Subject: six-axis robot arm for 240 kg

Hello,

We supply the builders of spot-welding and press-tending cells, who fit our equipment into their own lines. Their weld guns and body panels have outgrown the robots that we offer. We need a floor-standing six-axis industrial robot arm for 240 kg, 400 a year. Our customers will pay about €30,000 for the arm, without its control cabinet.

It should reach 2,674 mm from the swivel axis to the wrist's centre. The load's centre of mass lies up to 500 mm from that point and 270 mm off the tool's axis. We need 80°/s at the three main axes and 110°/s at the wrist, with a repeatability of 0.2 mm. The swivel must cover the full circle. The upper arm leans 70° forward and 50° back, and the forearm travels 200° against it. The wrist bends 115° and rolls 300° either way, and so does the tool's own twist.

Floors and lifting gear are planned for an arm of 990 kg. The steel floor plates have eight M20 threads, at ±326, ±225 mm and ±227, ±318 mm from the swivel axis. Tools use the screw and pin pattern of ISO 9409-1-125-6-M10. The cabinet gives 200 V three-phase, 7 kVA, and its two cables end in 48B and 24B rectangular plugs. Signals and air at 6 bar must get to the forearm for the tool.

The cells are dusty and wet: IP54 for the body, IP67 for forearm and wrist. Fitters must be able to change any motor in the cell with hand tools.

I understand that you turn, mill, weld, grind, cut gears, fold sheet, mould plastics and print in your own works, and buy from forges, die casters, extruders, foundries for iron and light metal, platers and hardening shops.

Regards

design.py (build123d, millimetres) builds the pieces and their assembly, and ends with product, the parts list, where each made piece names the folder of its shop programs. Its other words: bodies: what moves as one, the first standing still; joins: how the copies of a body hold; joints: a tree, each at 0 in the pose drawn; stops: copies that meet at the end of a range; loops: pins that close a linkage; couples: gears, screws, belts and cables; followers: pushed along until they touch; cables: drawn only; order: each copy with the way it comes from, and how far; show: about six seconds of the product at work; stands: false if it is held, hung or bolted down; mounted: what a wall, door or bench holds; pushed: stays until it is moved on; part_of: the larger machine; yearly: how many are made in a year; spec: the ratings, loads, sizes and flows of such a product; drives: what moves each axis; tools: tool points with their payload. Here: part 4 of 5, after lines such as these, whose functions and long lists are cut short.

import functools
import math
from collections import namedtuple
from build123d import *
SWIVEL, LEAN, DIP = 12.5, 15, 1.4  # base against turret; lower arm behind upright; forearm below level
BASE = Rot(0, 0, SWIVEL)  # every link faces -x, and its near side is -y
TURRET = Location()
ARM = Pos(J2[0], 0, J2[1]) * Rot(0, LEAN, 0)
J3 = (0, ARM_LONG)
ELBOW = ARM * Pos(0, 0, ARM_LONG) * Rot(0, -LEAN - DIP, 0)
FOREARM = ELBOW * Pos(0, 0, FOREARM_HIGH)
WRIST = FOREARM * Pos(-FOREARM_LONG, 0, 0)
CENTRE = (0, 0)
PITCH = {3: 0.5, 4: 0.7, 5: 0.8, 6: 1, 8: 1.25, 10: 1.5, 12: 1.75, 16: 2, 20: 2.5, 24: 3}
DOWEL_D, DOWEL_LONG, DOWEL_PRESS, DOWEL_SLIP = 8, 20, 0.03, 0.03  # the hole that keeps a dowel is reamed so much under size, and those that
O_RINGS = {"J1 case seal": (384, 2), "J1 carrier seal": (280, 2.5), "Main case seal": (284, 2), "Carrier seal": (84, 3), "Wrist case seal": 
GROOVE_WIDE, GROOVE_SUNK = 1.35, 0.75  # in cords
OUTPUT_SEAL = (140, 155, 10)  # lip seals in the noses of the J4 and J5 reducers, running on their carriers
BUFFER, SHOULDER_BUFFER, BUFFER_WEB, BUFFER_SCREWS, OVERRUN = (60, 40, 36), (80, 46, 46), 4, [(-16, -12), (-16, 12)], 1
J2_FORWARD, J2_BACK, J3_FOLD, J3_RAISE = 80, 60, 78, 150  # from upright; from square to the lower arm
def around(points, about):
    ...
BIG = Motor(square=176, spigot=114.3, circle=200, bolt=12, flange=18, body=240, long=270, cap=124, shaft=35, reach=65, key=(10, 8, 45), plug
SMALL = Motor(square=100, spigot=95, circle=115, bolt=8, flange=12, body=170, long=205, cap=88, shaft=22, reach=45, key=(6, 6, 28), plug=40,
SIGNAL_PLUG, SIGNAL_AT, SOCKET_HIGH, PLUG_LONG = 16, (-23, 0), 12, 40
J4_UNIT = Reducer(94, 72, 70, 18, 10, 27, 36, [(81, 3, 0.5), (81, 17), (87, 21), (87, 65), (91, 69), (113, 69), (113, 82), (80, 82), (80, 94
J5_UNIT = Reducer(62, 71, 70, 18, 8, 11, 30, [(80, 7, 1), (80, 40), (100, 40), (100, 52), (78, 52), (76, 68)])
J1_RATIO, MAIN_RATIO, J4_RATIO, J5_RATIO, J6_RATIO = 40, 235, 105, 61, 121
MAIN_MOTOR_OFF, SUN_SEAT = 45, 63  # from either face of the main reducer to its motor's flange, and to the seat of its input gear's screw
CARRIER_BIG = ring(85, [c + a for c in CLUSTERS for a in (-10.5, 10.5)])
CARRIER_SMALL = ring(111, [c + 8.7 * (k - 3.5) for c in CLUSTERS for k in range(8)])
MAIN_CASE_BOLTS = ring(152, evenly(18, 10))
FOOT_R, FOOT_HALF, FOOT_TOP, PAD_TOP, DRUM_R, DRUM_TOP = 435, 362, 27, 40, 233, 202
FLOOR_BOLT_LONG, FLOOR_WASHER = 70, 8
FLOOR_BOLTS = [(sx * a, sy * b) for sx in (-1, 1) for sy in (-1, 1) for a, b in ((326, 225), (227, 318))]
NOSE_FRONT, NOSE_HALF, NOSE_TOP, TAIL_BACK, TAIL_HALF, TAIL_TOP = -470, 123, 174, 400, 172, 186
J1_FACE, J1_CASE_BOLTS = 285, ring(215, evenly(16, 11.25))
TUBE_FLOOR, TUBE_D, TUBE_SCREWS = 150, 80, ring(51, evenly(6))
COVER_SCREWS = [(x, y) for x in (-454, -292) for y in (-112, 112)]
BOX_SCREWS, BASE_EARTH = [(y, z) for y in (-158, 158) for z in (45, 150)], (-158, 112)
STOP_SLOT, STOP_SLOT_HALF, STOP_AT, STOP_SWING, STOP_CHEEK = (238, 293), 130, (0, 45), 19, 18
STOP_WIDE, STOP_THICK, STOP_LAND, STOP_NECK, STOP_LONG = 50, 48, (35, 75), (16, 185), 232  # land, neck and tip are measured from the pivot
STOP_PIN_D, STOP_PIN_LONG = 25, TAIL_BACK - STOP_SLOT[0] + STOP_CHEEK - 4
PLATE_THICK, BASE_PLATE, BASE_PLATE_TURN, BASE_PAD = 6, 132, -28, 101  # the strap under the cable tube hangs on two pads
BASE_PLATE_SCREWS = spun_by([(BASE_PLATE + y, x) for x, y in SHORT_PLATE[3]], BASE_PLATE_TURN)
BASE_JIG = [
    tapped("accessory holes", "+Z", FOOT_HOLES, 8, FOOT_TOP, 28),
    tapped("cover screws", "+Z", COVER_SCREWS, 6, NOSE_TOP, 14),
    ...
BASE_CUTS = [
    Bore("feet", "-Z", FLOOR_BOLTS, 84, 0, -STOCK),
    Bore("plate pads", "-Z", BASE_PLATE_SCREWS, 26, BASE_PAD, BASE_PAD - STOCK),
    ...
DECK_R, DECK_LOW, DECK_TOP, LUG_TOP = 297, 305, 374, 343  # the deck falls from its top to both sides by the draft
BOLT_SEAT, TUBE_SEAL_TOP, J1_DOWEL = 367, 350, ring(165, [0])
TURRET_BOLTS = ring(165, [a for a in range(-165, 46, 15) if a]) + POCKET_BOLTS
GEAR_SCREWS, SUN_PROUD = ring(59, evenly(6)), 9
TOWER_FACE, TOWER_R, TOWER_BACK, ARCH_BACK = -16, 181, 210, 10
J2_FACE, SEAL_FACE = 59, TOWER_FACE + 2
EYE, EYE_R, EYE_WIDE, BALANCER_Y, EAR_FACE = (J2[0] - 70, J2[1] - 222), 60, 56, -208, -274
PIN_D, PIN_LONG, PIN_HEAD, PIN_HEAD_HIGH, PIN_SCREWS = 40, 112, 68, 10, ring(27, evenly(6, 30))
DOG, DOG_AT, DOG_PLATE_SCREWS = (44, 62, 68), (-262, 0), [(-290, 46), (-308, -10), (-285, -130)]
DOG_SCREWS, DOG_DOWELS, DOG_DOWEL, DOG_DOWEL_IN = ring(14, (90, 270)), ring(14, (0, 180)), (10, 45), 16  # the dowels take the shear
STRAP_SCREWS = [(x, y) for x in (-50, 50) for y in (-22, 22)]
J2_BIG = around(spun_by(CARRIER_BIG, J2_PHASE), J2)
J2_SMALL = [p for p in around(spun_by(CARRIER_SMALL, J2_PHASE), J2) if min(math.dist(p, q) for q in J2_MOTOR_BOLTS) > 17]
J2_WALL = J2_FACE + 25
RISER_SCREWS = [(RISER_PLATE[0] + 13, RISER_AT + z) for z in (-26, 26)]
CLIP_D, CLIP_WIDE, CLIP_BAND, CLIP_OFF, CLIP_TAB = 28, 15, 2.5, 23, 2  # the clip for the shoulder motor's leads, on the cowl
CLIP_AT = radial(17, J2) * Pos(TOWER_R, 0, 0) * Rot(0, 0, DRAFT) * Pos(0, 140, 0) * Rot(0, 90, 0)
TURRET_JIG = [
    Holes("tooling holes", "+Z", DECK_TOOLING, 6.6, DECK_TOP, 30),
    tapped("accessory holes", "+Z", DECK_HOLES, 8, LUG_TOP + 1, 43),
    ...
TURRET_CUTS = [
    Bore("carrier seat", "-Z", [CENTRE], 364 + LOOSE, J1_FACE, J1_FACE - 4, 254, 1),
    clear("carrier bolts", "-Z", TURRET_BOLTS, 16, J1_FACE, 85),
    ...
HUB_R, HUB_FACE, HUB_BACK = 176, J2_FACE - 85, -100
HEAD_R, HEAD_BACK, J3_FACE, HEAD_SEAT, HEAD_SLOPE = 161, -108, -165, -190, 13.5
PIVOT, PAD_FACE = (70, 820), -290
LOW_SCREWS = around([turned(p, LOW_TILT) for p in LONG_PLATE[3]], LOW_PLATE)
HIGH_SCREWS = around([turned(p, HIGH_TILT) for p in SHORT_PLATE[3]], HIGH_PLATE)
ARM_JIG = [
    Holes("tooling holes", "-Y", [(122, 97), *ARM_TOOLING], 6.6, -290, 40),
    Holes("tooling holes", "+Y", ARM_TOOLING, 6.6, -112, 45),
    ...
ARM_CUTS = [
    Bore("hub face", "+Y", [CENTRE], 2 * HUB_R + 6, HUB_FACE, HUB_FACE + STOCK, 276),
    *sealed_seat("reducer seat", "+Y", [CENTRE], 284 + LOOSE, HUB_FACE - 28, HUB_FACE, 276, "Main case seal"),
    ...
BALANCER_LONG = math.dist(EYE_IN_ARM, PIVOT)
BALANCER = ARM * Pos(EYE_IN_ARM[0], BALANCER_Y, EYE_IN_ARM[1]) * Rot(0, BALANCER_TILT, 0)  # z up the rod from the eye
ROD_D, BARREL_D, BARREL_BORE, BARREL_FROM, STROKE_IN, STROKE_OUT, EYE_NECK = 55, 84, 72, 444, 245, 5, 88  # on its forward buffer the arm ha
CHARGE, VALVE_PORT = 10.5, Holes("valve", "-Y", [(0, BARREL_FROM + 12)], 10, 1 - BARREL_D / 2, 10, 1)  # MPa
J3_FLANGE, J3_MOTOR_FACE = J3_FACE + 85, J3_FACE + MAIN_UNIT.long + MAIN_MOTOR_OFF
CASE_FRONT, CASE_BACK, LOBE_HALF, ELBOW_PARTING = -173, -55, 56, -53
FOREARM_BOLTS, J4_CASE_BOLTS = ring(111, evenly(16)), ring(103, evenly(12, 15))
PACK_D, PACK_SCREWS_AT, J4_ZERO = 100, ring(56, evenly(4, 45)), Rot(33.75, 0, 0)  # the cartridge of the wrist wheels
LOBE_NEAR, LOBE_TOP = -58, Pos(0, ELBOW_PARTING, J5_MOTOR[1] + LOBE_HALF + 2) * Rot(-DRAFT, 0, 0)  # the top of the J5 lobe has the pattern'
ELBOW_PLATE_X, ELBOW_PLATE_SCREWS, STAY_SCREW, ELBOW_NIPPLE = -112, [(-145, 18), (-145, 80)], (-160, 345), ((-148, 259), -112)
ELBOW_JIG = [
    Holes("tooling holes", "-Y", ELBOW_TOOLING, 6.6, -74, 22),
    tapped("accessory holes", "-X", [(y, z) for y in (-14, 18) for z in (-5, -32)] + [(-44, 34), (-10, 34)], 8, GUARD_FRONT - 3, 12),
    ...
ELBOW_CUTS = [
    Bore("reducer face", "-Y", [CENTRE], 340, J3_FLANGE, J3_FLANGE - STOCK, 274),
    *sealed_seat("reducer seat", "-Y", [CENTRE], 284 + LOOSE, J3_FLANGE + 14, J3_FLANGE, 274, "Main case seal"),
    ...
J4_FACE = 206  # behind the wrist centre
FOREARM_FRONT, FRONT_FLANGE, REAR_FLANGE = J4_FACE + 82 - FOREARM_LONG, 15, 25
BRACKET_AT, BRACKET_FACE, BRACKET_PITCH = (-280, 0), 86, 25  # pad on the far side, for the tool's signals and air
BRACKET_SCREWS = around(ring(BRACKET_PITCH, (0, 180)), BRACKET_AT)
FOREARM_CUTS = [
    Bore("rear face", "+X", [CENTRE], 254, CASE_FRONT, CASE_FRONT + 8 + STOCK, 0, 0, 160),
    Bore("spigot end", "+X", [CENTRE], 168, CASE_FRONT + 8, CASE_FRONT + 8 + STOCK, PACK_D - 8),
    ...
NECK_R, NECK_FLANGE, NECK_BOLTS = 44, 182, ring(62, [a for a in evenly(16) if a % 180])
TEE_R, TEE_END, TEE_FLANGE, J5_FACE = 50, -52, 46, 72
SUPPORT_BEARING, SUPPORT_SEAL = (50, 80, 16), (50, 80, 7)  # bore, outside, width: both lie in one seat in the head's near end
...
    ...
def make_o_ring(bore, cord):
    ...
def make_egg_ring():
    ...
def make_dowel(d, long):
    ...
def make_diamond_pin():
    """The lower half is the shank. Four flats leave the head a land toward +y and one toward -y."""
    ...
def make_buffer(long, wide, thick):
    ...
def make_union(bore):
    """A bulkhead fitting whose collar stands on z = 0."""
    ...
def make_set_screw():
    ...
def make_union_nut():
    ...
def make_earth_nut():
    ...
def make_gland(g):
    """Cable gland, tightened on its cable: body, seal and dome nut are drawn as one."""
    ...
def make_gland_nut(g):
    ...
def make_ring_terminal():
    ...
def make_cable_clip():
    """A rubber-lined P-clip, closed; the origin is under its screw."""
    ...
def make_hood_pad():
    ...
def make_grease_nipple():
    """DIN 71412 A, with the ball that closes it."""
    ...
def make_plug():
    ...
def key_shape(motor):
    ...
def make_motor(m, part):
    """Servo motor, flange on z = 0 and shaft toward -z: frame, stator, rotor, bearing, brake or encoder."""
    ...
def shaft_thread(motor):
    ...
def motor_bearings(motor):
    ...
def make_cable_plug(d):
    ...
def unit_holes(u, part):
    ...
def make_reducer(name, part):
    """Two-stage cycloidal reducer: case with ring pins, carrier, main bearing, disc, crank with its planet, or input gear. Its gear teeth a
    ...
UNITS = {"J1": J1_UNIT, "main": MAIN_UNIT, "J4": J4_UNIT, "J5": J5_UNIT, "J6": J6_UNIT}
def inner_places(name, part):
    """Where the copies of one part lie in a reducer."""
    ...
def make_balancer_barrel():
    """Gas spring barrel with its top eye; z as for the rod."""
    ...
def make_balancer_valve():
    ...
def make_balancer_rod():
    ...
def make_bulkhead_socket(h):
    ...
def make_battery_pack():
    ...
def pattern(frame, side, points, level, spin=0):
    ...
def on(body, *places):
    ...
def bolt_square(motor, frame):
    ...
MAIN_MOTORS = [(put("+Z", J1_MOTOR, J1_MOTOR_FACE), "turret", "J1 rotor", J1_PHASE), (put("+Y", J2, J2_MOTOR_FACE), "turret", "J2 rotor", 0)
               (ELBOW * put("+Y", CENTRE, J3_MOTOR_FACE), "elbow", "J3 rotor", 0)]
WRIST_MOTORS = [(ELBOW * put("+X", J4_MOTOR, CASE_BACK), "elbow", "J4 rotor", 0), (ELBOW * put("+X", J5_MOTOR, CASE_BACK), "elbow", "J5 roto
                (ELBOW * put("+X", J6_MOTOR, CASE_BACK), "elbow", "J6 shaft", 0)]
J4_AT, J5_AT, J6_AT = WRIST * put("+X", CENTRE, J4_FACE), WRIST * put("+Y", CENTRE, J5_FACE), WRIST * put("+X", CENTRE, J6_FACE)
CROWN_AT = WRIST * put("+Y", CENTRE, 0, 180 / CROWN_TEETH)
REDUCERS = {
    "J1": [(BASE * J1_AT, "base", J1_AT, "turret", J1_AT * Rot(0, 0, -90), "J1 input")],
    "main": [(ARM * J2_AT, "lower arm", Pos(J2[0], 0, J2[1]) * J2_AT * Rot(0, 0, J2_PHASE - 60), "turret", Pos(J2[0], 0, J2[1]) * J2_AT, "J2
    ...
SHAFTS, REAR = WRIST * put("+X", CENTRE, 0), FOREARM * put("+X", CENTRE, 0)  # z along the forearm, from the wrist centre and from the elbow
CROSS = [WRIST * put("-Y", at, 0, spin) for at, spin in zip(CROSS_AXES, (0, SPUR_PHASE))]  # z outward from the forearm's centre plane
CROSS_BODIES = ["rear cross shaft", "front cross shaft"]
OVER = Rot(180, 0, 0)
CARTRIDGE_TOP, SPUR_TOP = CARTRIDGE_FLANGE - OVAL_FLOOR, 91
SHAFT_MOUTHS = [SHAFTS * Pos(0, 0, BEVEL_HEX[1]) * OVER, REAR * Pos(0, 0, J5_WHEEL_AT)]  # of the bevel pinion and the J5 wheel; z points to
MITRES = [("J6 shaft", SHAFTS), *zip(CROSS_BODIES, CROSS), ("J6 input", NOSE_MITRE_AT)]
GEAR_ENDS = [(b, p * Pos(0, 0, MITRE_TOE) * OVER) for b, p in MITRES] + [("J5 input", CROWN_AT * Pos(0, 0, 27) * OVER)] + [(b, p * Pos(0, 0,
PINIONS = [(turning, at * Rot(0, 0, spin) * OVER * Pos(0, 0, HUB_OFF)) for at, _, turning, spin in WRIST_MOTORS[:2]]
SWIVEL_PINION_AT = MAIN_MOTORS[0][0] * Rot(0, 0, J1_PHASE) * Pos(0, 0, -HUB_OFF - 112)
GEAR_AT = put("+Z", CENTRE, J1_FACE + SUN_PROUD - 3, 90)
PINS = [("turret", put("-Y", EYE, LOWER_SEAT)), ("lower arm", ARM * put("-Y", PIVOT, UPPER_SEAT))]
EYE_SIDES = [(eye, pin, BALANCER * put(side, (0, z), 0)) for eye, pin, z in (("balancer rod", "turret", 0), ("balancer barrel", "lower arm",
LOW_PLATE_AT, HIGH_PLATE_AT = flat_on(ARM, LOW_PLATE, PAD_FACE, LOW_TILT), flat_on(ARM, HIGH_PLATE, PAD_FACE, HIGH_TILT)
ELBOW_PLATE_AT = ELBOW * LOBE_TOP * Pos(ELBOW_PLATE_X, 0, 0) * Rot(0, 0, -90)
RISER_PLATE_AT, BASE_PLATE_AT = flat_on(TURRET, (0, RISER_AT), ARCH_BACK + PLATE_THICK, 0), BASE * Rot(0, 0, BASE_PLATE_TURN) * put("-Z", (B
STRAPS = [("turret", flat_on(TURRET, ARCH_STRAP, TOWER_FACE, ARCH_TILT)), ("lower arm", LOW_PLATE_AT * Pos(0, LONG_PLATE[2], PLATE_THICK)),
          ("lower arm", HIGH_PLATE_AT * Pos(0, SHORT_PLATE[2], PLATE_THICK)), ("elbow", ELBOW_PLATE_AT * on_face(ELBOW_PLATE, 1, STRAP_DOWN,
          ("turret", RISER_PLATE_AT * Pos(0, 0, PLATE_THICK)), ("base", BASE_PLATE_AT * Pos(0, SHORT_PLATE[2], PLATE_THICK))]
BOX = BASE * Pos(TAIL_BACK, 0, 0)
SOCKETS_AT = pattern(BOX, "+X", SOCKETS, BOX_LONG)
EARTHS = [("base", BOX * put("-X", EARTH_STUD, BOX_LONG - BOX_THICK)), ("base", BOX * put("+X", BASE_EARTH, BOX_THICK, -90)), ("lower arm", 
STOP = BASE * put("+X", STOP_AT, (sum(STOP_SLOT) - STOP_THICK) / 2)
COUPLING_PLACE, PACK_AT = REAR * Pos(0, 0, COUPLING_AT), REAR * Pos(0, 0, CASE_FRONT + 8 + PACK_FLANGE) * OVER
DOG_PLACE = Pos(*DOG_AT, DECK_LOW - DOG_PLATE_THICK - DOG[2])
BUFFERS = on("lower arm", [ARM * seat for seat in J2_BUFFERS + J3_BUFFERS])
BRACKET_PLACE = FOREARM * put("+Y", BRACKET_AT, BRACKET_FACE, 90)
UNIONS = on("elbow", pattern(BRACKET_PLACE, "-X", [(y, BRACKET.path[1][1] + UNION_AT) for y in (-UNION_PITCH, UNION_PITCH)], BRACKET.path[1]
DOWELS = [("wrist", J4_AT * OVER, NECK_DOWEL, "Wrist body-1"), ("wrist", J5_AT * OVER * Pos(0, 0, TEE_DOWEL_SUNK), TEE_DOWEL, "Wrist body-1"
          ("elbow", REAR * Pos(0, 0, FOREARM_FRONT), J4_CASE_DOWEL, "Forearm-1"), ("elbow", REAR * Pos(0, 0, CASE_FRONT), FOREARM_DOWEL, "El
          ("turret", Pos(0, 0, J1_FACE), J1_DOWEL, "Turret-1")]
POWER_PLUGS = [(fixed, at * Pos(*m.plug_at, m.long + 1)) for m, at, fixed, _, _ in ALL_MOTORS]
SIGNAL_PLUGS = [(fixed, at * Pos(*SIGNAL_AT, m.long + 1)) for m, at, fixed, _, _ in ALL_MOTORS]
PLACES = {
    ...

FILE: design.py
    "Shim": [(b, p * Pos(0, 0, MITRE_BACK - SHIM)) for b, p in MITRES[1:]] + on("J5 input", CROWN_AT * Pos(0, 0, CROWN[-3][1])),
    "J4 tube": on("J4 shaft", SHAFTS * Pos(0, 0, J4_TUBE[2])), "J5 tube": on("J5 shaft", SHAFTS * Pos(0, 0, J5_TUBE[2])), "J6 tube": on("J6 shaft", SHAFTS * Pos(0, 0, J6_TUBE[2])),
    "Bevel pinion": on("J5 shaft", SHAFTS), "Crown gear": on("J5 input", CROWN_AT), "Stub shaft": on("J6 shaft", SHAFTS), "Mitre gear": MITRES,
    "Cartridge": on("tilt", pattern(WRIST, "+Y", CROSS_AXES, -CARTRIDGE_TOP)),
    "Cross shaft": [(b, p * Pos(0, 0, SPUR_TOP - 0.3) * OVER) for b, p in zip(CROSS_BODIES, CROSS)], "Wrist spur": [(b, p * Pos(0, 0, SPUR_TOP) * OVER) for b, p in zip(CROSS_BODIES, CROSS)],
    "Dog plate": on("turret", Pos(0, 0, DECK_LOW - DOG_PLATE_THICK)), "Dog": on("turret", DOG_PLACE), "Shoulder buffer": BUFFERS[:2], "Buffer": BUFFERS[2:],
    "Dog dowel": on("turret", pattern(TURRET, "-Z", around(DOG_DOWELS, DOG_AT), DECK_LOW + DOG_DOWEL_IN)),
    "Tool bracket": on("elbow", BRACKET_PLACE), "Tool socket": UNIONS[:1], "Air union": UNIONS[1:], "Union nut": [(b, p * Pos(0, 0, -BRACKET.thick) * OVER) for b, p in UNIONS],
    "Long plate": on("lower arm", LOW_PLATE_AT), "Short plate": on("lower arm", HIGH_PLATE_AT) + on("base", BASE_PLATE_AT), "Elbow plate": on("elbow", ELBOW_PLATE_AT), "Strap": STRAPS, "Strap liner": STRAPS,
    "Elbow stay": on("elbow", ELBOW * Pos(STAY_SCREW[0], 0, 0) * Rot(0, 0, -90)), "Riser plate": on("turret", RISER_PLATE_AT), "Cable clip": on("turret", CLIP_AT),
    "Tube bush": on("base", BASE * Pos(0, 0, TUBE_FLOOR + CABLE_TUBE[0][1]), BASE * Pos(0, 0, TUBE_FLOOR + CABLE_TUBE[-1][1]) * OVER),
    "Front cover": on("base", BASE), "Box tray": on("base", BOX), "Socket panel": on("base", BOX), "Box hood": on("base", BOX * Pos(BOX_LONG / 2, 0, 0) * Rot(0, 0, 90)),
    "Battery board": on("base", BOX * Pos(*BOARD_AT, BOX_FLOOR + BOARD_UP)), "Board spacer": on("base", pattern(BOX, "+Z", around(BOARD_HOLES, BOARD_AT), BOX_FLOOR)),
    "Battery pack": on("base", BOX * Pos(PACK_SCREWS[0][0], (PACK_SCREWS[0][1] + PACK_SCREWS[1][1]) / 2, BOX_FLOOR)),
    "Power socket": on("base", SOCKETS_AT[0]), "Signal socket": on("base", SOCKETS_AT[1]), "Power plug": POWER_PLUGS[:3], "Wrist plug": POWER_PLUGS[3:], "Encoder plug": SIGNAL_PLUGS,
    "Floor washer": on("base", pattern(BASE, "+Z", FLOOR_BOLTS, PAD_TOP)), "Gear washer": GEAR_ENDS, "Pinion washer": [(b, p * Pos(0, 0, SHAFT_END)) for b, p in PINIONS],
    "J4 circlip": on("J4 shaft", REAR * Pos(0, 0, J4_WHEEL_AT + J4_GROOVE[2] - 2)),
    "J5 circlip": on("J5 shaft", REAR * Pos(0, 0, J5_WHEEL_AT + J5_GROOVE[2] - 1.5), SHAFTS * Pos(0, 0, BEVEL_GROOVE[1])),
    "J6 circlip": on("J6 shaft", SHAFTS * Pos(0, 0, STUB_GROOVE[2] - 1)),
    "Needle bearing": on("J5 shaft", SHAFTS * Pos(0, 0, BEVEL_TOE), [at * Pos(0, 0, NEEDLE_SEAT - NEEDLES) for at in SHAFT_MOUTHS]), "J6 shaft seal": on("J5 shaft", [at * Pos(0, 0, 0.5) for at in SHAFT_MOUTHS]),
    "Circlip washer": on("J6 shaft", SHAFTS * Pos(0, 0, BEVEL_HEX[1])),
    "J1 carrier seal": on("turret", Pos(0, 0, J1_FACE + GROOVE_SUNK * O_RINGS["J1 carrier seal"][1] / 2)),
    "Tube seal": on("turret", Pos(0, 0, TUBE_SEAL_TOP) * OVER), "Cartridge seal": on("wrist", WRIST * put("+Y", CENTRE, TEE_END)),
    "J2 seal": on("lower arm", ARM * put("+Y", CENTRE, SEAL_FACE - 9)), "J4 seal": on("elbow", J4_AT * Pos(0, 0, J4_UNIT.case[0][1])), "J5 seal": on("tilt", J5_AT * Pos(0, 0, J5_UNIT.case[0][1])),
    "Eye seal": [(body, at * Pos(0, 0, EYE_WIDE / 2) * OVER) for body, _, at in EYE_SIDES], "Eye spacer": [(body, at * Pos(0, 0, 20 + EYE_SPACER[-1][1]) * OVER) for _, body, at in EYE_SIDES],
    "Stop lever": on("stop lever", STOP * Rot(0, 0, -STOP_SWING)), "Stop pin": on("base", BASE * put("-X", STOP_AT, TAIL_BACK - 0.5)),
    "Lever bush": on("stop lever", STOP, STOP * Pos(0, 0, STOP_THICK) * OVER),
    "Cross spacer": [(b, p * Pos(0, 0, MITRE_BACK + 10)) for b, p in zip(CROSS_BODIES, CROSS)], "Set screw": on("J6 shaft", pattern(COUPLING_PLACE, SET_SCREW.side, SET_SCREW.at, SET_SCREW.top)),
    "Dowel": [(body, frame * put("-Z", (x, y), DOWEL_LONG / 2, -math.degrees(math.atan2(y, x)))) for body, frame, [(x, y)], _ in DOWELS],
    "Power gland": on("base", BOX * put("-X", SOCKETS[0], 0)), "Signal gland": on("base", BOX * put("-X", SOCKETS[1], 0)),
    "Power gland nut": on("base", BOX * put("+X", SOCKETS[0], BOX_THICK)), "Signal gland nut": on("base", BOX * put("+X", SOCKETS[1], BOX_THICK)),
    "Ring terminal": EARTHS, "Earth nut": on("base", BOX * put("+X", EARTH_STUD, BOX_LONG)),
    "Hood pad": on("base", [BOX * put(side, (BOX_LONG / 2, 4 + PAD[1] / 2), y) for side, y in (("+Y", 2 - BOX_HALF), ("-Y", BOX_HALF - 2))]),
}
# the O-rings, plugs and nipples of each piece
FITTED = {}
for casting, cuts in (("Base", BASE_JIG + BASE_CUTS), ("Turret", TURRET_JIG + TURRET_CUTS), ("Lower arm", ARM_JIG + ARM_CUTS), ("Elbow housing", ELBOW_JIG + ELBOW_CUTS),
                      ("Forearm", FOREARM_CUTS), ("Wrist body", BODY_JIG), ("Tilt housing", TILT_JIG + TILT_CUTS), ("Pivot pin", PIN_JIG)):
    for cut, (body, frame) in ((c, at) for c in cuts if c.name in (*O_RINGS, "Grease plug", "Grease nipple") for at in PLACES[casting]):
        for place in pattern(frame, cut.side, cut.at, (cut.top + cut.floor) / 2 if cut.name in O_RINGS else cut.top):
            PLACES.setdefault(cut.name, []).append((body, place))
            FITTED.setdefault(casting, []).append((cut.name, f"{cut.name}-{len(PLACES[cut.name])}"))
for family, m, motors in (("Main", BIG, MAIN_MOTORS), ("Wrist", SMALL, WRIST_MOTORS)):
    for part in ("frame", "stator", "brake", "encoder"):
        PLACES[f"{family} motor {part}"] = [(fixed, at) for at, fixed, _, _ in motors]
    PLACES[f"{family} motor bearing"] = [(fixed, at * p) for at, fixed, _, _ in motors for p in motor_bearings(m)]
    PLACES[f"{family} motor rotor"] = PLACES[f"{family} key"] = [(turning, at * Rot(0, 0, spin)) for at, _, turning, spin in motors]
for unit, sets in REDUCERS.items():
    name = unit[0].upper() + unit[1:] + " reducer "
    PLACES[name + "case"], PLACES[name + "carrier"], PLACES[name + "input"] = ([(s[k + 1], s[k]) for s in sets] for k in (0, 2, 4))
    for part, k in (("bearing", 0), ("disc", 2), ("crank", 2)):
        PLACES[name + part] = [(s[k + 1], s[k] * p) for s in sets for p in inner_places(unit, part)]

# rolling bearings: type, bore, outside, width; then for each its place, the body and press seat (None: a push fit) of its inner ring, and of its outer ring
BEARINGS = {
    "Centre bearing": ("ball bearing 6816", 80, 100, 10, [(GEAR_AT * Pos(0, 0, 14), "base", None, "J1 input", "Centre gear-1")]),
    "Eye bearing": ("needle bearing NA6908 with a grease hole in its inner ring", 40, 62, 40, [(BALANCER * put("-Y", CENTRE, 20), "turret", None, "balancer rod", "Rod eye-1"),
                                                          (BALANCER * put("-Y", (0, BALANCER_LONG), 20), "lower arm", None, "balancer barrel", "Balancer barrel-1")]),
    "J4 bearing": ("ball bearing 6913 2RS C3", 65, 90, 13, [(REAR * Pos(0, 0, J4_WHEEL_AT + J4_SEATS[1]), "J4 shaft", "J4 wheel-1", "elbow", None)]),
    "J4 front bearing": ("ball bearing 6912 2RS C3", 60, 85, 13, [(REAR * Pos(0, 0, J4_WHEEL_AT + J4_SEATS[0]), "J4 shaft", "J4 wheel-1", "elbow", None)]),
    "J5 bearing": ("ball bearing 6907 2RS C3", 35, 55, 10, [(REAR * Pos(0, 0, J5_WHEEL_AT + J5_SEATS[1]), "J5 shaft", "J5 wheel-1", "J4 shaft", None)]),
    "J5 front bearing": ("ball bearing 6806 2RS C3", 30, 42, 7, [(REAR * Pos(0, 0, J5_WHEEL_AT + J5_SEATS[0]), "J5 shaft", "J5 wheel-1", "J4 shaft", None)]),
    "Pinion bearing": ("ball bearing 6907 C3", 35, 55, 10, [(SHAFTS * Pos(0, 0, 82), "J5 shaft", "Bevel pinion-1", "wrist", None)]),
    "Neck bearing": ("ball bearing 6206 2RS C3", 30, 62, 16, [(SHAFTS * Pos(0, 0, J4_FACE - 12), "J5 shaft", "Bevel pinion-1", "wrist", None)]),
    "Support bearing": ("ball bearing 6010", *SUPPORT_BEARING, [(WRIST * put("+Y", CENTRE, TEE_END + SUPPORT_SEAL[2]), "tilt", None, "wrist", "Wrist body-1")]),  # steadies the fork's near cheek; the J5 reducer's main bearings carry the far one
    "Cross bearing": ("ball bearing 6003", 17, 35, 10, [(p * Pos(0, 0, z), b, f"Cross shaft-{k}", "tilt", None) for k, b, p in zip((1, 2), CROSS_BODIES, CROSS) for z in (MITRE_BACK, CARTRIDGE_TOP - 10)]),
}
for name, (*_, seats) in BEARINGS.items():
    PLACES[name + " inner"], PLACES[name + " outer"] = ([(s[k], s[0]) for s in seats] for k in (1, 3))

# socket screws, class 12.9 (button heads 10.9): thread, length, button head, copies. All go in with thread locker, which also beds the gears on their hexagons
SCREWS = {
    "Floor bolt": (20, FLOOR_BOLT_LONG, False, on("base", pattern(BASE, "+Z", FLOOR_BOLTS, PAD_TOP + FLOOR_WASHER))),
    "Tube screw": (6, 16, False, on("base", pattern(BASE, "+Z", TUBE_SCREWS, TUBE_FLOOR + 8))),
    "J1 case bolt": (16, 90, False, on("base", pattern(BASE, "+Z", J1_CASE_BOLTS, J1_FACE - 23))),
    "Centre gear screw": (8, 35, False, on("J1 input", pattern(GEAR_AT, "+Z", GEAR_SCREWS, CENTRE_GEAR[2][1]))),
    "Turret bolt": (16, 110, False, on("turret", pattern(TURRET, "+Z", TURRET_BOLTS, BOLT_SEAT))),
    "Dog plate screw": (10, 25, True, on("turret", pattern(TURRET, "-Z", DOG_PLATE_SCREWS, DECK_LOW - DOG_PLATE_THICK))),
    "Dog screw": (16, 80, False, on("turret", pattern(DOG_PLACE, "-Z", DOG_SCREWS, DOG_SUNK))),
    "Buffer screw": (5, 12, True, [c for body, at in BUFFERS for c in on(body, pattern(at, "+Z", BUFFER_SCREWS, BUFFER_WEB))]),
    "Swivel pinion screw": (10, 60, False, on("J1 rotor", SWIVEL_PINION_AT * Pos(0, 0, 10.5) * OVER)),
    "Input gear screw": (10, 60, False, [(s[5], s[4] * Pos(0, 0, SUN_SEAT)) for s in REDUCERS["main"]]),
    "Main motor bolt": (12, 35, False, [c for at, fixed, _, _ in MAIN_MOTORS for c in on(fixed, bolt_square(BIG, at))]),
    "J2 case bolt": (10, 30, False, on("lower arm", pattern(ARM, "+Y", MAIN_CASE_BOLTS, HUB_FACE + 14))),
    "J2 big bolt": (16, 50, False, on("turret", pattern(TURRET, "+Y", J2_BIG, J2_WALL))),
    "J2 small bolt": (10, 40, False, on("turret", pattern(TURRET, "+Y", J2_SMALL, J2_WALL))),
    "Pin screw": (6, 12, False, [c for body, at in PINS for c in on(body, pattern(at, "+Z", PIN_SCREWS, 4))]),
    "J3 case bolt": (10, 35, False, on("elbow", pattern(ELBOW, "-Y", MAIN_CASE_BOLTS, J3_FLANGE - 14))),
    "J3 big bolt": (16, 50, False, on("lower arm", pattern(ARM, "-Y", around(CARRIER_BIG, J3), HEAD_SEAT))),
    "J3 small bolt": (10, 40, False, on("lower arm", pattern(ARM, "-Y", around(CARRIER_SMALL, J3), HEAD_SEAT))),
    "Wheel cartridge screw": (6, 20, False, on("elbow", pattern(PACK_AT, "-Z", PACK_SCREWS_AT, 0))),
    "Forearm bolt": (10, 50, False, on("elbow", pattern(FOREARM, "-X", FOREARM_BOLTS, CASE_FRONT - REAR_FLANGE))),
    "Wrist motor bolt": (8, 25, False, [c for at, fixed, _, _ in WRIST_MOTORS for c in on(fixed, bolt_square(SMALL, at))]),
    "Pinion screw": (8, 20, False, [(b, p * Pos(0, 0, SHAFT_END + 2)) for b, p in PINIONS]),
    "J4 case bolt": (8, 30, False, on("elbow", pattern(FOREARM, "+X", J4_CASE_BOLTS, FOREARM_FRONT + FRONT_FLANGE))),
    "Neck bolt": (8, 35, False, on("wrist", pattern(WRIST, "-X", NECK_BOLTS, NECK_FLANGE))),
    "J5 carrier bolt": (8, 40, False, on("wrist", pattern(WRIST, "-Y", TEE_BOLTS, TEE_FLANGE))),
    "J5 case bolt": (8, 25, False, on("tilt", pattern(WRIST, "+Y", J5_CASE_BOLTS, CHEEK_FAR + 12))),
    "Gear screw": (6, 12, True, [(b, p * Pos(0, 0, 1.6)) for b, p in GEAR_ENDS]),
    "Cartridge screw": (5, 10, False, on("tilt", *[pattern(WRIST, "-Y", around(CARTRIDGE_SCREWS, a), -CARTRIDGE_TOP) for a in CROSS_AXES])),
    "Wrist cover screw": (5, 12, False, on("tilt", pattern(WRIST, "-Y", OVAL_SCREWS, OVAL_FACE - 4))),
    "J6 case bolt": (8, 25, False, on("tilt", pattern(WRIST, "-X", J6_CASE_BOLTS, NOSE_FACE - 12))),
    "Flange bolt": (FLANGE_BOLT, 20, False, on("flange", pattern(WRIST, "-X", FLANGE_BOLTS, J6_FACE + 2 - FLANGE_THICK + FLANGE_SUNK))),
    "Plate screw": (8, 16, False, on("lower arm", pattern(ARM, "-Y", LOW_SCREWS + HIGH_SCREWS, PAD_FACE - PLATE_THICK)) + on("elbow", pattern(ELBOW * LOBE_TOP, "+Z", ELBOW_PLATE_SCREWS, PLATE_THICK))
                    + on("turret", pattern(TURRET, "+Y", RISER_SCREWS, ARCH_BACK + PLATE_THICK)) + on("base", pattern(BASE, "-Z", BASE_PLATE_SCREWS, BASE_PAD - PLATE_THICK))),

    "Stay screw": (6, 12, False, on("elbow", ELBOW * put("-Y", STAY_SCREW, LOBE_NEAR - STAY_THICK), ELBOW_PLATE_AT * on_face(ELBOW_PLATE, 1, STAY_DOWN, STAY_SCREW[0] - ELBOW_PLATE_X))),
    "Clip screw": (6, 12, False, on("turret", CLIP_AT * Pos(0, 0, CLIP_TAB))),
    "Strap screw": (6, 8, False, [c for body, at in STRAPS for c in on(body, pattern(at, "+Z", STRAP_SCREWS, STRAP.thick))]),
    "Front cover screw": (6, 12, False, on("base", pattern(BASE, "+Z", COVER_SCREWS, NOSE_TOP + 2))),
    "Box screw": (8, 16, False, on("base", pattern(BOX, "+X", BOX_SCREWS, BOX_THICK))),
    "Panel screw": (4, 8, False, on("base", pattern(BOX, "+Z", PANEL_SCREWS, BOX_FLOOR + BOX_THICK))),
    "Hood screw": (4, 6, False, on("base", pattern(BOX, "+Z", HOOD_SCREWS, BOX_TOP + 2))),
    "Bracket screw": (6, 14, False, on("elbow", pattern(FOREARM, "+Y", BRACKET_SCREWS, BRACKET_FACE + BRACKET.thick))),
    "Earth screw": (6, 12, False, [(body, at * Pos(0, 0, LUG_THICK)) for body, at in EARTHS]),
    "Power socket screw": (HOUSINGS[0].screw, 10, False, on("base", pattern(SOCKETS_AT[0], "+Z", HOUSINGS[0].screws, 4))),
    "Socket screw": (HOUSINGS[1].screw, 8, False, on("base", pattern(SOCKETS_AT[1], "+Z", HOUSINGS[1].screws, 4))),
    "Board screw": (3, 14, False, on("base", pattern(BOX, "+Z", around(BOARD_HOLES, BOARD_AT), BOX_FLOOR + BOARD_UP + BOARD[2]))),
    "Pack screw": (3, 6, False, on("base", pattern(BOX, "+Z", PACK_SCREWS, BOX_FLOOR + 2))),
}
WITH_WASHER = ["Forearm bolt", "J4 case bolt"]
PLACES.update({name: s[3] for name, s in SCREWS.items()})
# Heights count from the base's feet. These stand on the cell's steel floor plate, which isn't drawn; z = 0 is put at the tips of the bolts that go into it
ON_PLATE = Pos(0, 0, FLOOR_BOLT_LONG - PAD_TOP - FLOOR_WASHER)


def each(name, piece):
    return [ON_PLATE * place * piece for _, place in PLACES[name]]


def screws(name):
    return each(name, make_washer_screw(*SCREWS[name][:2]) if name in WITH_WASHER else make_screw(*SCREWS[name][:3]))


def rings(name, inner):
    return each(name + (" inner" if inner else " outer"), make_ring(*BEARINGS[name][1:4], inner))


if __name__ == "__main__":
    assembly = Compound(children=[
        *each("Base", make_base()),  # Base
        *each("Turret", make_turret()),  # Turret
        *each("Lower arm", make_lower_arm()),  # Lower arm
        *each("Elbow housing", make_elbow_housing()),  # Elbow housing
        *each("Forearm", make_forearm()),  # Forearm
        *each("Wrist body", make_wrist_body()),  # Wrist body
        *each("Tilt housing", make_tilt_housing()),  # Tilt housing
        *each("Wrist cover", make_wrist_cover()),  # Wrist cover
        *each("Tool flange", make_tool_flange()),  # Tool flange
        *each("Cable tube", make_cable_tube()),  # Cable tube
        *each("Centre gear", make_centre_gear()),  # Centre gear
        *each("Swivel pinion", make_swivel_pinion()),  # Swivel pinion
        *each("Pivot pin", make_pivot_pin()),  # Pivot pin
        *each("Rod eye", make_rod_eye()),  # Rod eye
        *each("Balancer barrel", make_balancer_barrel()),  # Balancer barrel
        *each("Balancer rod", make_balancer_rod()),  # Balancer rod
        *each("Balancer valve", make_balancer_valve()),  # Balancer valve
        *each("J4 wheel", make_j4_wheel()),  # J4 wheel
        *each("J5 wheel", make_j5_wheel()),  # J5 wheel
        *each("Coupling", make_coupling()),  # Coupling
        *each("Wheel cartridge", make_wheel_cartridge()),  # Wheel cartridge
        *each("J4 pinion", make_j4_pinion()),  # J4 pinion
        *each("J5 pinion", make_j5_pinion()),  # J5 pinion
        *each("Thrust bearing cage", make_washer(17.04, 30, 2)),  # Thrust bearing cage
        *each("Thrust bearing washer", make_washer(17.1, 30, 1)),  # Thrust bearing washer
        *each("Shim", make_washer(17, 24, SHIM)),  # Shim
        *each("J4 tube", make_j4_tube()),  # J4 tube
        *each("J5 tube", make_j5_tube()),  # J5 tube
        *each("J6 tube", make_j6_tube()),  # J6 tube
        *each("Bevel pinion", make_bevel_pinion()),  # Bevel pinion
        *each("Crown gear", make_crown_gear()),  # Crown gear
        *each("Stub shaft", make_stub_shaft()),  # Stub shaft
        *each("Mitre gear", make_mitre_gear()),  # Mitre gear
        *each("Cartridge", make_cartridge()),  # Cartridge
        *each("Cross shaft", make_cross_shaft()),  # Cross shaft
        *each("Wrist spur", make_wrist_spur()),  # Wrist spur
        *each("Dog plate", make_dog_plate()),  # Dog plate
        *each("Dog", make_dog()),  # Dog
        *each("Buffer", make_buffer(*BUFFER)),  # Buffer
        *each("Shoulder buffer", make_buffer(*SHOULDER_BUFFER)),  # Shoulder buffer
        *each("Dog dowel", make_dowel(*DOG_DOWEL)),  # Dog dowel
        *each("Tool bracket", make_tool_bracket()),  # Tool bracket
        *each("Tool socket", make_union(TOOL_LEAD)),  # Tool socket
        *each("Air union", make_union(AIR_HOSE)),  # Air union
        *each("Union nut", make_union_nut()),  # Union nut
        *each("Long plate", make_long_plate()),  # Long plate
        *each("Short plate", make_short_plate()),  # Short plate
        *each("Elbow plate", make_elbow_plate()),  # Elbow plate
        *each("Elbow stay", make_elbow_stay()),  # Elbow stay
        *each("Riser plate", make_riser_plate()),  # Riser plate
        *each("Tube bush", make_tube_bush()),  # Tube bush
        *each("Cable clip", make_cable_clip()),  # Cable clip
        *each("Strap", make_strap()),  # Strap
        *each("Strap liner", make_strap_liner()),  # Strap liner
        *each("Front cover", make_front_cover()),  # Front cover
        *each("Box tray", make_box_tray()),  # Box tray
        *each("Socket panel", make_socket_panel()),  # Socket panel
        *each("Box hood", make_box_hood()),  # Box hood
        *each("Battery board", make_battery_board()),  # Battery board
        *each("Board spacer", make_washer(3.2, 6, BOARD_UP)),  # Board spacer
        *each("Battery pack", make_battery_pack()),  # Battery pack
        *each("Power socket", make_bulkhead_socket(HOUSINGS[0])),  # Power socket
        *each("Signal socket", make_bulkhead_socket(HOUSINGS[1])),  # Signal socket
        *each("Power plug", make_cable_plug(BIG.plug)),  # Power plug
        *each("Wrist plug", make_cable_plug(SMALL.plug)),  # Wrist plug
        *each("Encoder plug", make_cable_plug(SIGNAL_PLUG)),  # Encoder plug
        *each("Floor washer", make_washer(21, 44, FLOOR_WASHER)),  # Floor washer
        *each("Gear washer", make_washer(6.4, 18, 1.6)),  # Gear washer
        *each("Pinion washer", make_washer(8.4, 28, 2)),  # Pinion washer
        *each("J4 circlip", make_circlip(60)),  # J4 circlip
        *each("J5 circlip", make_circlip(30)),  # J5 circlip
        *each("J6 circlip", make_circlip(17)),  # J6 circlip
        *each("Needle bearing", make_needle_bearing()),  # Needle bearing
        *each("J6 shaft seal", make_lip_seal(*SHAFT_SEAL)),  # J6 shaft seal
        *each("Circlip washer", make_washer(*CLIP_WASHER)),  # Circlip washer
        *each("Tube seal", make_lip_seal(TUBE_D, 100, 10)),  # Tube seal
        *each("Cartridge seal", make_lip_seal(*SUPPORT_SEAL)),  # Cartridge seal
        *each("J2 seal", make_v_ring()),  # J2 seal
        *each("J4 seal", make_lip_seal(*OUTPUT_SEAL)),  # J4 seal
        *each("J5 seal", make_lip_seal(*OUTPUT_SEAL)),  # J5 seal
        *each("Eye seal", make_lip_seal(48, 62, 8)),  # Eye seal
        *each("Eye spacer", make_eye_spacer()),  # Eye spacer
        *each("Stop lever", make_stop_lever()),  # Stop lever
        *each("Lever bush", make_lever_bush()),  # Lever bush
        *each("Stop pin", make_stop_pin()),  # Stop pin
        *each("Cross spacer", make_cross_spacer()),  # Cross spacer
        *each("Set screw", make_set_screw()),  # Set screw
        *each("Dowel", make_diamond_pin()),  # Dowel
        *each("Power gland", make_gland(GLANDS[0])),  # Power gland
        *each("Signal gland", make_gland(GLANDS[1])),  # Signal gland
        *each("Power gland nut", make_gland_nut(GLANDS[0])),  # Power gland nut
        *each("Signal gland nut", make_gland_nut(GLANDS[1])),  # Signal gland nut
        *each("Ring terminal", make_ring_terminal()),  # Ring terminal
        *each("Earth nut", make_earth_nut()),  # Earth nut
        *each("Hood pad", make_hood_pad()),  # Hood pad
        *each("Grease plug", make_plug()),  # Grease plug
        *each("J1 case seal", make_o_ring(*O_RINGS["J1 case seal"])),  # J1 case seal
        *each("J1 carrier seal", make_egg_ring()),  # J1 carrier seal
        *each("Main motor seal", make_o_ring(*O_RINGS["Main motor seal"])),  # Main motor seal
        *each("Carrier seal", make_o_ring(*O_RINGS["Carrier seal"])),  # Carrier seal
        *each("Main case seal", make_o_ring(*O_RINGS["Main case seal"])),  # Main case seal
        *each("Wrist case seal", make_o_ring(*O_RINGS["Wrist case seal"])),  # Wrist case seal
        *each("Wrist motor seal", make_o_ring(*O_RINGS["Wrist motor seal"])),  # Wrist motor seal
        *each("Grease nipple", make_grease_nipple()),  # Grease nipple
        *each("J6 case seal", make_o_ring(*O_RINGS["J6 case seal"])),  # J6 case seal
        *each("Main motor frame", make_motor(BIG, "frame")),  # Main motor frame
        *each("Main motor stator", make_motor(BIG, "stator")),  # Main motor stator
        *each("Main motor brake", make_motor(BIG, "brake")),  # Main motor brake
        *each("Main motor encoder", make_motor(BIG, "encoder")),  # Main motor encoder
        *each("Main motor bearing", make_motor(BIG, "bearing")),  # Main motor bearing
        *each("Main motor rotor", make_motor(BIG, "rotor")),  # Main motor rotor
        *each("Main key", key_shape(BIG)),  # Main key
        *each("Wrist motor frame", make_motor(SMALL, "frame")),  # Wrist motor frame
        *each("Wrist motor stator", make_motor(SMALL, "stator")),  # Wrist motor stator
        *each("Wrist motor brake", make_motor(SMALL, "brake")),  # Wrist motor brake
        *each("Wrist motor encoder", make_motor(SMALL, "encoder")),  # Wrist motor encoder
        *each("Wrist motor bearing", make_motor(SMALL, "bearing")),  # Wrist motor bearing
        *each("Wrist motor rotor", make_motor(SMALL, "rotor")),  # Wrist motor rotor
        *each("Wrist key", key_shape(SMALL)),  # Wrist key
        *each("J1 reducer case", make_reducer("J1", "case")),  # J1 reducer case
        *each("J1 reducer carrier", make_reducer("J1", "carrier")),  # J1 reducer carrier
        *each("J1 reducer input", make_reducer("J1", "input")),  # J1 reducer input
        *each("J1 reducer bearing", make_reducer("J1", "bearing")),  # J1 reducer bearing
        *each("J1 reducer disc", make_reducer("J1", "disc")),  # J1 reducer disc
        *each("J1 reducer crank", make_reducer("J1", "crank")),  # J1 reducer crank
        *each("Main reducer case", make_reducer("main", "case")),  # Main reducer case
        *each("Main reducer carrier", make_reducer("main", "carrier")),  # Main reducer carrier
        *each("Main reducer input", make_reducer("main", "input")),  # Main reducer input
        *each("Main reducer bearing", make_reducer("main", "bearing")),  # Main reducer bearing
        *each("Main reducer disc", make_reducer("main", "disc")),  # Main reducer disc
        *each("Main reducer crank", make_reducer("main", "crank")),  # Main reducer crank
        *each("J4 reducer case", make_reducer("J4", "case")),  # J4 reducer case
        *each("J4 reducer carrier", make_reducer("J4", "carrier")),  # J4 reducer carrier
        *each("J4 reducer input", make_reducer("J4", "input")),  # J4 reducer input
        *each("J4 reducer bearing", make_reducer("J4", "bearing")),  # J4 reducer bearing
        *each("J4 reducer disc", make_reducer("J4", "disc")),  # J4 reducer disc
        *each("J4 reducer crank", make_reducer("J4", "crank")),  # J4 reducer crank
        *each("J5 reducer case", make_reducer("J5", "case")),  # J5 reducer case
        *each("J5 reducer carrier", make_reducer("J5", "carrier")),  # J5 reducer carrier
        *each("J5 reducer input", make_reducer("J5", "input")),  # J5 reducer input
        *each("J5 reducer bearing", make_reducer("J5", "bearing")),  # J5 reducer bearing
        *each("J5 reducer disc", make_reducer("J5", "disc")),  # J5 reducer disc
        *each("J5 reducer crank", make_reducer("J5", "crank")),  # J5 reducer crank
        *each("J6 reducer case", make_reducer("J6", "case")),  # J6 reducer case
        *each("J6 reducer carrier", make_reducer("J6", "carrier")),  # J6 reducer carrier
        *each("J6 reducer input", make_reducer("J6", "input")),  # J6 reducer input
        *each("J6 reducer bearing", make_reducer("J6", "bearing")),  # J6 reducer bearing
        *each("J6 reducer disc", make_reducer("J6", "disc")),  # J6 reducer disc
        *each("J6 reducer crank", make_reducer("J6", "crank")),  # J6 reducer crank
        *rings("Centre bearing", True),  # Centre bearing inner
        *rings("Centre bearing", False),  # Centre bearing outer
        *rings("Eye bearing", True),  # Eye bearing inner
        *rings("Eye bearing", False),  # Eye bearing outer
        *rings("J4 bearing", True),  # J4 bearing inner
        *rings("J4 bearing", False),  # J4 bearing outer
        *rings("J4 front bearing", True),  # J4 front bearing inner
        *rings("J4 front bearing", False),  # J4 front bearing outer
        *rings("J5 bearing", True),  # J5 bearing inner
        *rings("J5 bearing", False),  # J5 bearing outer
        *rings("J5 front bearing", True),  # J5 front bearing inner
        *rings("J5 front bearing", False),  # J5 front bearing outer
        *rings("Pinion bearing", True),  # Pinion bearing inner
        *rings("Pinion bearing", False),  # Pinion bearing outer
        *rings("Neck bearing", True),  # Neck bearing inner
        *rings("Neck bearing", False),  # Neck bearing outer
        *rings("Support bearing", True),  # Support bearing inner
        *rings("Support bearing", False),  # Support bearing outer
        *rings("Cross bearing", True),  # Cross bearing inner
        *rings("Cross bearing", False),  # Cross bearing outer
        *screws("Floor bolt"),  # Floor bolt
        *screws("Tube screw"),  # Tube screw
        *screws("J1 case bolt"),  # J1 case bolt
        *screws("Centre gear screw"),  # Centre gear screw
        *screws("Turret bolt"),  # Turret bolt
        *screws("Dog plate screw"),  # Dog plate screw
        *screws("Dog screw"),  # Dog screw
        *screws("Buffer screw"),  # Buffer screw
        *screws("Swivel pinion screw"),  # Swivel pinion screw
        *screws("Input gear screw"),  # Input gear screw
        *screws("Main motor bolt"),  # Main motor bolt
        *screws("J2 case bolt"),  # J2 case bolt
        *screws("J2 big bolt"),  # J2 big bolt
        *screws("J2 small bolt"),  # J2 small bolt
        *screws("Pin screw"),  # Pin screw
        *screws("J3 case bolt"),  # J3 case bolt
        *screws("J3 big bolt"),  # J3 big bolt
        *screws("J3 small bolt"),  # J3 small bolt
        *screws("Wheel cartridge screw"),  # Wheel cartridge screw
        *screws("Forearm bolt"),  # Forearm bolt
        *screws("Wrist motor bolt"),  # Wrist motor bolt
        *screws("Pinion screw"),  # Pinion screw
        *screws("J4 case bolt"),  # J4 case bolt
        *screws("Neck bolt"),  # Neck bolt
        *screws("J5 carrier bolt"),  # J5 carrier bolt
        *screws("J5 case bolt"),  # J5 case bolt
        *screws("Gear screw"),  # Gear screw
        *screws("Cartridge screw"),  # Cartridge screw
        *screws("Wrist cover screw"),  # Wrist cover screw
        *screws("J6 case bolt"),  # J6 case bolt
        *screws("Flange bolt"),  # Flange bolt
        *screws("Plate screw"),  # Plate screw
        *screws("Stay screw"),  # Stay screw
        *screws("Clip screw"),  # Clip screw
        *screws("Strap screw"),  # Strap screw
        *screws("Front cover screw"),  # Front cover screw
        *screws("Box screw"),  # Box screw
        *screws("Panel screw"),  # Panel screw
        *screws("Hood screw"),  # Hood screw
        *screws("Bracket screw"),  # Bracket screw
        *screws("Earth screw"),  # Earth screw
        *screws("Power socket screw"),  # Power socket screw
        *screws("Socket screw"),  # Socket screw
        *screws("Board screw"),  # Board screw
        *screws("Pack screw"),  # Pack screw
    ])

# ================================================================ the product
IVORY, BLACK, BLACKENED, STEEL, RUBBER = "#e6e0cb paint", "#18181a paint", "blackened steel", "steel", "black rubber"
IRON, ALLOY, GEAR_STEEL, SHAFT_STEEL, MILD, SHEET = "ductile iron", "aluminium A356", "case-hardening steel 16MnCr5", "alloy steel 42CrMo4", "mild steel S235", "steel DC01"
MADE = [
    (IRON, IVORY, ["Base", "Turret", "Lower arm", "Wrist body", "Tilt housing"]), (ALLOY, IVORY, ["Elbow housing", "Forearm"]), ("aluminium 6061-T6", IVORY, ["Wrist cover"]),
    (GEAR_STEEL, STEEL, ["Centre gear", "Swivel pinion", "J4 wheel", "J5 wheel", "J4 pinion", "J5 pinion", "Wrist spur", "Bevel pinion", "Crown gear", "Mitre gear", "Stub shaft"]),
    (SHAFT_STEEL, STEEL, ["Coupling", "Cross shaft"]), (SHAFT_STEEL, BLACKENED, ["Pivot pin"]), ("steel C45", BLACKENED, ["Tool flange", "Rod eye", "Dog"]),
    ("steel C45", STEEL, ["Cable tube", "Cartridge", "Wheel cartridge", "J4 tube", "J5 tube", "J6 tube"]), ("phosphor bronze", "phosphor bronze", ["Eye spacer"]),
    (MILD, BLACK, ["Dog plate", "Long plate", "Short plate", "Elbow plate"]), (SHEET, BLACK, ["Strap", "Tool bracket"]), (SHEET, IVORY, ["Front cover", "Box tray", "Socket panel", "Box hood"]),
    ("FR4", "green plastic", ["Battery board"]), ("steel C45", BLACKENED, ["Cross spacer"]), ("structural steel S355", BLACKENED, ["Stop lever"]), (SHAFT_STEEL, BLACKENED, ["Stop pin"]),
    (MILD, BLACK, ["Riser plate", "Elbow stay"]), ("acetal (POM)", "black plastic", ["Tube bush"]),
]
pieces = {name: {"folder": name.lower().replace(" ", "_"), "material": material, "finish": finish} for material, finish, names in MADE for name in names}


def bought(name, what, finish=STEEL, grams=None, holes=()):
    pieces[name] = {"bought": what, "finish": finish, **({"grams": grams} if grams else {}), **({"threads": threads(holes)} if threads(holes) else {})}


# grams of frame, stator, rotor, each bearing, brake and encoder
for family, m, what, grams in (("Main", BIG, "AC servo motor 5.5 kW 200 V, 35 N m at 47 A rated, 87 N m at 116 A peak, to 4000 rpm, 176 flange, with shaft seal, 24 V brake and absolute encoder", (8500, 9000, 6100, 450, 2700, 800)),
                               ("Wrist", SMALL, "AC servo motor 2.5 kW 200 V, 12 N m at 19 A rated, 30 N m at 48 A peak, to 5000 rpm, 100 flange, with shaft seal, 24 V brake and absolute encoder", (2600, 2100, 1600, 150, 850, 400))):
    for part, finish, mass in zip(("frame", "stator", "rotor", "bearing", "brake", "encoder"), (BLACK, "copper", STEEL, STEEL, BLACKENED, BLACK), grams):
        bought(f"{family} motor {part}", what, finish, mass, [shaft_thread(m)] * (part == "rotor"))
    bought(f"{family} key", "parallel key DIN6885 A {} x {} x {}".format(*m.key))
# grams of case, carrier, input gear, and each bearing, disc and crank
for unit, what, paint, grams in (("J1", f"hollow cycloidal reducer, 4900 N m, {J1_RATIO} to 1, with output seal", IVORY, (33000, 34000, 7000, 1500, 9000, 950)),
                                 ("main", f"cycloidal reducer, 4900 N m, 12250 to start and stop, {MAIN_RATIO} to 1, with output seal", IVORY, (11000, 17000, 1000, 1300, 7000, 1050)),
                                 ("J4", f"hollow cycloidal reducer, 1400 N m, {J4_RATIO} to 1, greased, with input seal", IVORY, (6100, 3700, 950, 300, 1500, 160)),
                                 ("J5", f"cycloidal reducer, 1400 N m, {J5_RATIO} to 1", IVORY, (3800, 3800, 290, 200, 850, 115)),
                                 ("J6", f"cycloidal reducer, 800 N m, {J6_RATIO} to 1, with output seal", IVORY, (2500, 1950, 230, 150, 600, 80))):
    for part, mass in zip(("case", "carrier", "input", "bearing", "disc", "crank"), grams):
        bought(f"{unit[0].upper()}{unit[1:]} reducer {part}", what, paint if part == "case" else STEEL, mass, unit_holes(UNITS[unit], part))
for name, (what, bore, outside, wide, _) in BEARINGS.items():
    for side in (" inner", " outer"):
        bought(name + side, f"{what}, {bore} x {outside} x {wide}")
PAINTED = ["J1 case bolt", "Turret bolt", "J3 case bolt", "J3 big bolt", "J3 small bolt", "Forearm bolt", "J4 case bolt", "Neck bolt", "J5 carrier bolt", "J5 case bolt", "J6 case bolt", "Front cover screw", "Hood screw"]
for name, (size, long, low, _) in SCREWS.items():
    what = f"socket cap screw M{size} x {long}, 12.9, with captive hardened washer" if name in WITH_WASHER else f"{'ISO7380' if low else 'ISO4762'} M{size}x{long}"
    bought(name, what, IVORY if name in PAINTED else "zinc steel" if name in ("Wrist cover screw", "Strap screw", "Pin screw", "Earth screw") else BLACKENED)
GAS_SPRING = f"nitrogen gas spring with charging valve, delivered vented, rod {ROD_D}, stroke {STROKE_IN + STROKE_OUT}, 25 to 37 kN at a charge of {CHARGE} MPa"
THRUST_BEARING = "needle thrust bearing AXK1730 with washer AS1730, 17 x 30 x 3"
for args in (("Balancer barrel", GAS_SPRING, BLACK, 9500, [VALVE_PORT]), ("Balancer rod", GAS_SPRING, "chrome", 7300), ("Balancer valve", GAS_SPRING, BLACKENED, 10),
             ("Floor washer", "heavy washer DIN 7349 21 x 44 x 8", BLACKENED), ("Gear washer", "washer ISO 7093 6.4 x 18 x 1.6"), ("Pinion washer", "shaft end washer 8.4 x 28 x 2"),
             ("Needle bearing", "drawn cup needle bearing HK1712"), ("Thrust bearing cage", THRUST_BEARING), ("Thrust bearing washer", THRUST_BEARING), ("Shim", f"shim ring 17 x 24 x {SHIM}, steel, DIN 988"),
             *((name, "rotary shaft seal {} x {} x {}, with dust lip, nbr".format(*OUTPUT_SEAL), RUBBER) for name in ("J4 seal", "J5 seal")),
             *((name, "crash buffer {} x {} x {}, aluminium honeycomb with a steel back and a urethane face, ".format(*pad) + rating, RUBBER, grams)
               for name, pad, rating, grams in (("Buffer", BUFFER, "89 kN, 1.7 kJ", 125), ("Shoulder buffer", SHOULDER_BUFFER, "141 kN, 3.7 kJ", 215))),
             ("Strap liner", f"self-adhesive EPDM strip {LINER.wide} x {LINER.thick}", RUBBER),
             ("Cable clip", f"rubber-lined P-clip DIN 3016, {CLIP_D} x {CLIP_WIDE}, for M6", "zinc steel", 14),
             ("Lever bush", f"flanged plain bearing ISO 3547, {STOP_PIN_D} x {LEVER_BUSH_D} x {LEVER_BUSH_LONG + LEVER_FLANGE}, flange {LEVER_FLANGE_D}, steel with a sliding layer"),
             ("Dog dowel", "hardened dowel pin {} m6 x {}, steel, ISO 8734".format(*DOG_DOWEL)), ("Union nut", "thin panel nut M20x1.5, hexagon 24, 3 thick, brass", "nickel-plated", 5.3),
             ("Tool socket", "keyed bulkhead socket M20x1.5, 12 poles, 50 V 4 A, IP67", "nickel-plated", 40), ("Air union", f"push-in bulkhead union M20x1.5, {AIR_HOSE} mm tube, 10 bar", "nickel-plated", 55),
             ("J6 shaft seal", "sealing ring G{} x {} x {} for needle bearings, single lip, nbr".format(*SHAFT_SEAL), RUBBER), ("Circlip washer", "hardened shim ring {:.0f} x {} x {}, steel, DIN 988".format(*CLIP_WASHER)),
             ("Tube seal", "rotary shaft seal 80 x 100 x 10, type A, nbr", RUBBER), ("Cartridge seal", "rotary shaft seal {} x {} x {}, type A, nbr".format(*SUPPORT_SEAL), RUBBER),
             ("Eye seal", "rotary shaft seal 48 x 62 x 8, type A, nbr", RUBBER),
             ("J2 seal", "V-ring seal V-325 L, nbr", RUBBER), ("Hood pad", "self-adhesive EPDM foam pad {} x {} x {}".format(*PAD), "black foam"),
             ("Dowel", f"hardened diamond locating pin without collar, shank {DOWEL_D} m6, head {DOWEL_D} f7, {DOWEL_LONG} long, steel"), ("Set screw", "ISO4026 M6x6", BLACKENED), ("Earth nut", "ISO4032 M6", "zinc steel"),
             ("Ring terminal", "bare ring terminal 10 mm2, M6", "tin", 3.6), ("Grease nipple", "grease nipple M10x1, DIN 71412 A, straight", "zinc steel", 6.1),
             ("Grease plug", "taper screw plug DIN906 M10x1, steel, hexagon socket 5", IVORY), ("Board spacer", "spacer 3.2 x 6 x 8, nylon", "white plastic", 0.2),
             ("Battery pack", "lithium battery pack 3.6 V 7.5 Ah with fuse, lead and plug", "#24407a plastic", 70),
             ("Power socket", "bulkhead connector 48B, 500 V, with modules for 9 poles of 125 A, 9 of 70 A, 12 of 10 A, and earth", "grey paint", 1100), ("Signal socket", "bulkhead connector 24B, 64 poles, 50 V 10 A", "grey paint", 360),
             ("Power plug", "keyed motor plug M58, 4 + 2 poles, 630 V 150 A", "black plastic", 380), ("Wrist plug", "keyed motor plug M40, 4 + 2 poles, 630 V 70 A", "black plastic", 190),
             ("Encoder plug", "keyed encoder plug M16, 8 poles", "black plastic", 30)):
    bought(*args)
for name, (bore, cord) in O_RINGS.items():
    bought(name, f"O-ring, {bore} bore, {cord} cord, nbr 70, laid in an egg-shaped groove" if name == "J1 carrier seal" else f"ORING {bore}x{cord}", RUBBER)
for name in ("Tube seal", "Cartridge seal", "Eye seal", "J2 seal", "J4 seal", "J5 seal", "J6 shaft seal", *O_RINGS):
    pieces[name]["material"] = "rubber NBR"
pieces["Hood pad"]["material"], pieces["Strap liner"]["material"] = "foam", "rubber EPDM"


def thread(male, d, pitch, start, end):
    return [{"male": male, "d": d, "pitch": pitch, "from": [0, 0, start], "to": [0, 0, end]}]


for name, g, cables_from_to in zip(("Power gland", "Signal gland"), GLANDS, ("48 to 58", "19 to 28")):
    pieces[name] = {"bought": f"brass cable gland M{g.thread} x 1.5, cable {cables_from_to} mm, IP68", "material": "brass", "finish": "nickel-plated", "threads": thread(True, g.thread, 1.5, 0, -g.thread_long)}
    pieces[name + " nut"] = {"bought": f"brass locknut M{g.thread} x 1.5", "material": "brass", "finish": "nickel-plated", "threads": thread(False, g.thread, 1.5, 0, g.nut_thick)}
for name, shaft in (("J4 circlip", 60), ("J5 circlip", 30), ("J6 circlip", 17)):
    (d, low, high), thick, *_ = CIRCLIPS[shaft]
    pieces[name] = {"bought": f"shaft circlip DIN 471 {shaft} x {thick}, groove {d} x {high - low:.3g}", "material": "spring steel", "finish": "blackened spring steel", "flexible": True}
pieces["Floor bolt"]["hosted"] = True
pieces["Grease plug"]["threads"], pieces["Grease nipple"]["threads"] = thread(True, 10, 1, 0, -8), thread(True, 10, 1, 0, -5.5)
pieces["Tool socket"]["threads"] = pieces["Air union"]["threads"] = thread(True, UNION_THREAD, 1.5, 0, -22)
pieces["Union nut"]["threads"] = thread(False, UNION_THREAD, 1.5, 0, 3)
for name in WITH_WASHER:
    size, long, *_ = SCREWS[name]
    pieces[name]["threads"] = thread(True, size, PITCH[size], 0, size / 5 - long)
pieces["Balancer rod"]["threads"], pieces["Balancer valve"]["threads"] = thread(True, 24, PITCH[24], EYE_NECK, EYE_NECK - 32), thread(True, 10, 1, 0, -6)


def copies(*names):
    """All copies of a piece, or the one that is named."""
    return [c for n in names for c in ([f"{n}-{k + 1}" for k in range(len(PLACES[n]))] if n in PLACES else [n])]


def share(name, k, among):
    """The copies that belong to the k-th of several like units."""
    count = len(PLACES[name]) // among
    return copies(name)[(k - 1) * count:k * count]


def motor(family, k):
    return [c for part in ("frame", "stator", "rotor", "bearing", "brake", "encoder") for c in share(f"{family} motor {part}", k, 3)]

def reducer(name, k=1, among=1):
    """A reducer as it is delivered; the input gear of a main reducer comes loose, and goes in on the motor's shaft."""
    return [c for part in ("case", "carrier", "bearing", "disc", "crank", *["input"] * (name != "Main")) for c in share(f"{name} reducer {part}", k, among)]


def bearing(name, k=1):
    return [f"{name} inner-{k}", f"{name} outer-{k}"]


def spot(frame, *xyz):
    return [round(v, 3) for v in (ON_PLATE * frame * Pos(*xyz)).position]


def way(frame, *xyz):
    return [round(v, 6) for v in ((frame * Pos(*xyz)).position - frame.position).normalized()]


bodies = {"base": []}
for name, places in PLACES.items():
    for copy, (body, _) in zip(copies(name), places):
        bodies.setdefault(body, []).append(copy)

joins = [[ring_copy, seat, "press"] for name, (*_, seats) in BEARINGS.items() for k, s in enumerate(seats) for ring_copy, seat in zip(bearing(name, k + 1), (s[2], s[4])) if seat]
# Shaft seals and keys are drawn at their nominal size, without the oversize that holds them; the V-ring holds by its stretch
joins += [[a, b, "press"] for a, b in (
    ("Tube seal-1", "Turret-1"), ("Cartridge seal-1", "Wrist body-1"), ("J2 seal-1", "Main reducer case-1"), ("J4 seal-1", "J4 reducer case-1"),
    ("J5 seal-1", "J5 reducer case-1"), ("Needle bearing-1", "Bevel pinion-1"), ("Needle bearing-2", "Bevel pinion-1"), ("Needle bearing-3", "J5 wheel-1"),
    ("J6 shaft seal-1", "Bevel pinion-1"), ("J6 shaft seal-2", "J5 wheel-1"), ("Dog dowel-1", "Turret-1"), ("Dog dowel-2", "Turret-1"))]
joins += [[bush, "Cable tube-1", "press"] for bush in copies("Tube bush")] + [[bush, "Stop lever-1", "press"] for bush in copies("Lever bush")]
joins += [[seal, eye, "press"] for seal, eye in zip(copies("Eye seal"), ["Rod eye-1"] * 2 + ["Balancer barrel-1"] * 2)]
joins += [[f"{family} key-{k}", f"{family} motor rotor-{k}", "press"] for family in ("Main", "Wrist") for k in (1, 2, 3)]
joins += [[pin, seat, "press"] for pin, (*_, seat) in zip(copies("Dowel"), DOWELS)]
joins += [[pad, "Box hood-1", "glue"] for pad in copies("Hood pad")] + [[liner, strap, "glue"] for liner, strap in zip(copies("Strap liner"), copies("Strap"))]
# The plugs are pushed home and then held by their own coupling rings
joins += [[plug, cap, "press"] for kinds in (["Power plug", "Wrist plug"], ["Encoder plug"]) for plug, cap in zip(copies(*kinds), copies("Main motor encoder", "Wrist motor encoder"))]


def hinge(name, on_body, moves, place, **more):
    return {"name": name, "type": "hinge", "on": on_body, "moves": moves, "at": spot(place, 0, 0, 0), "axis": way(place, 0, 0, 1), **more}


def free(name, on_body, place):
    return hinge(name, on_body, name, place)


BELOW_SQUARE, TOP_EYE = LEAN + DIP, BALANCER * put("+Y", (0, BALANCER_LONG), 0)
J2_RANGE, J3_RANGE = [-J2_FORWARD - OVERRUN - LEAN, J2_BACK + OVERRUN - LEAN], [BELOW_SQUARE - J3_FOLD - OVERRUN, BELOW_SQUARE + J3_RAISE + OVERRUN]
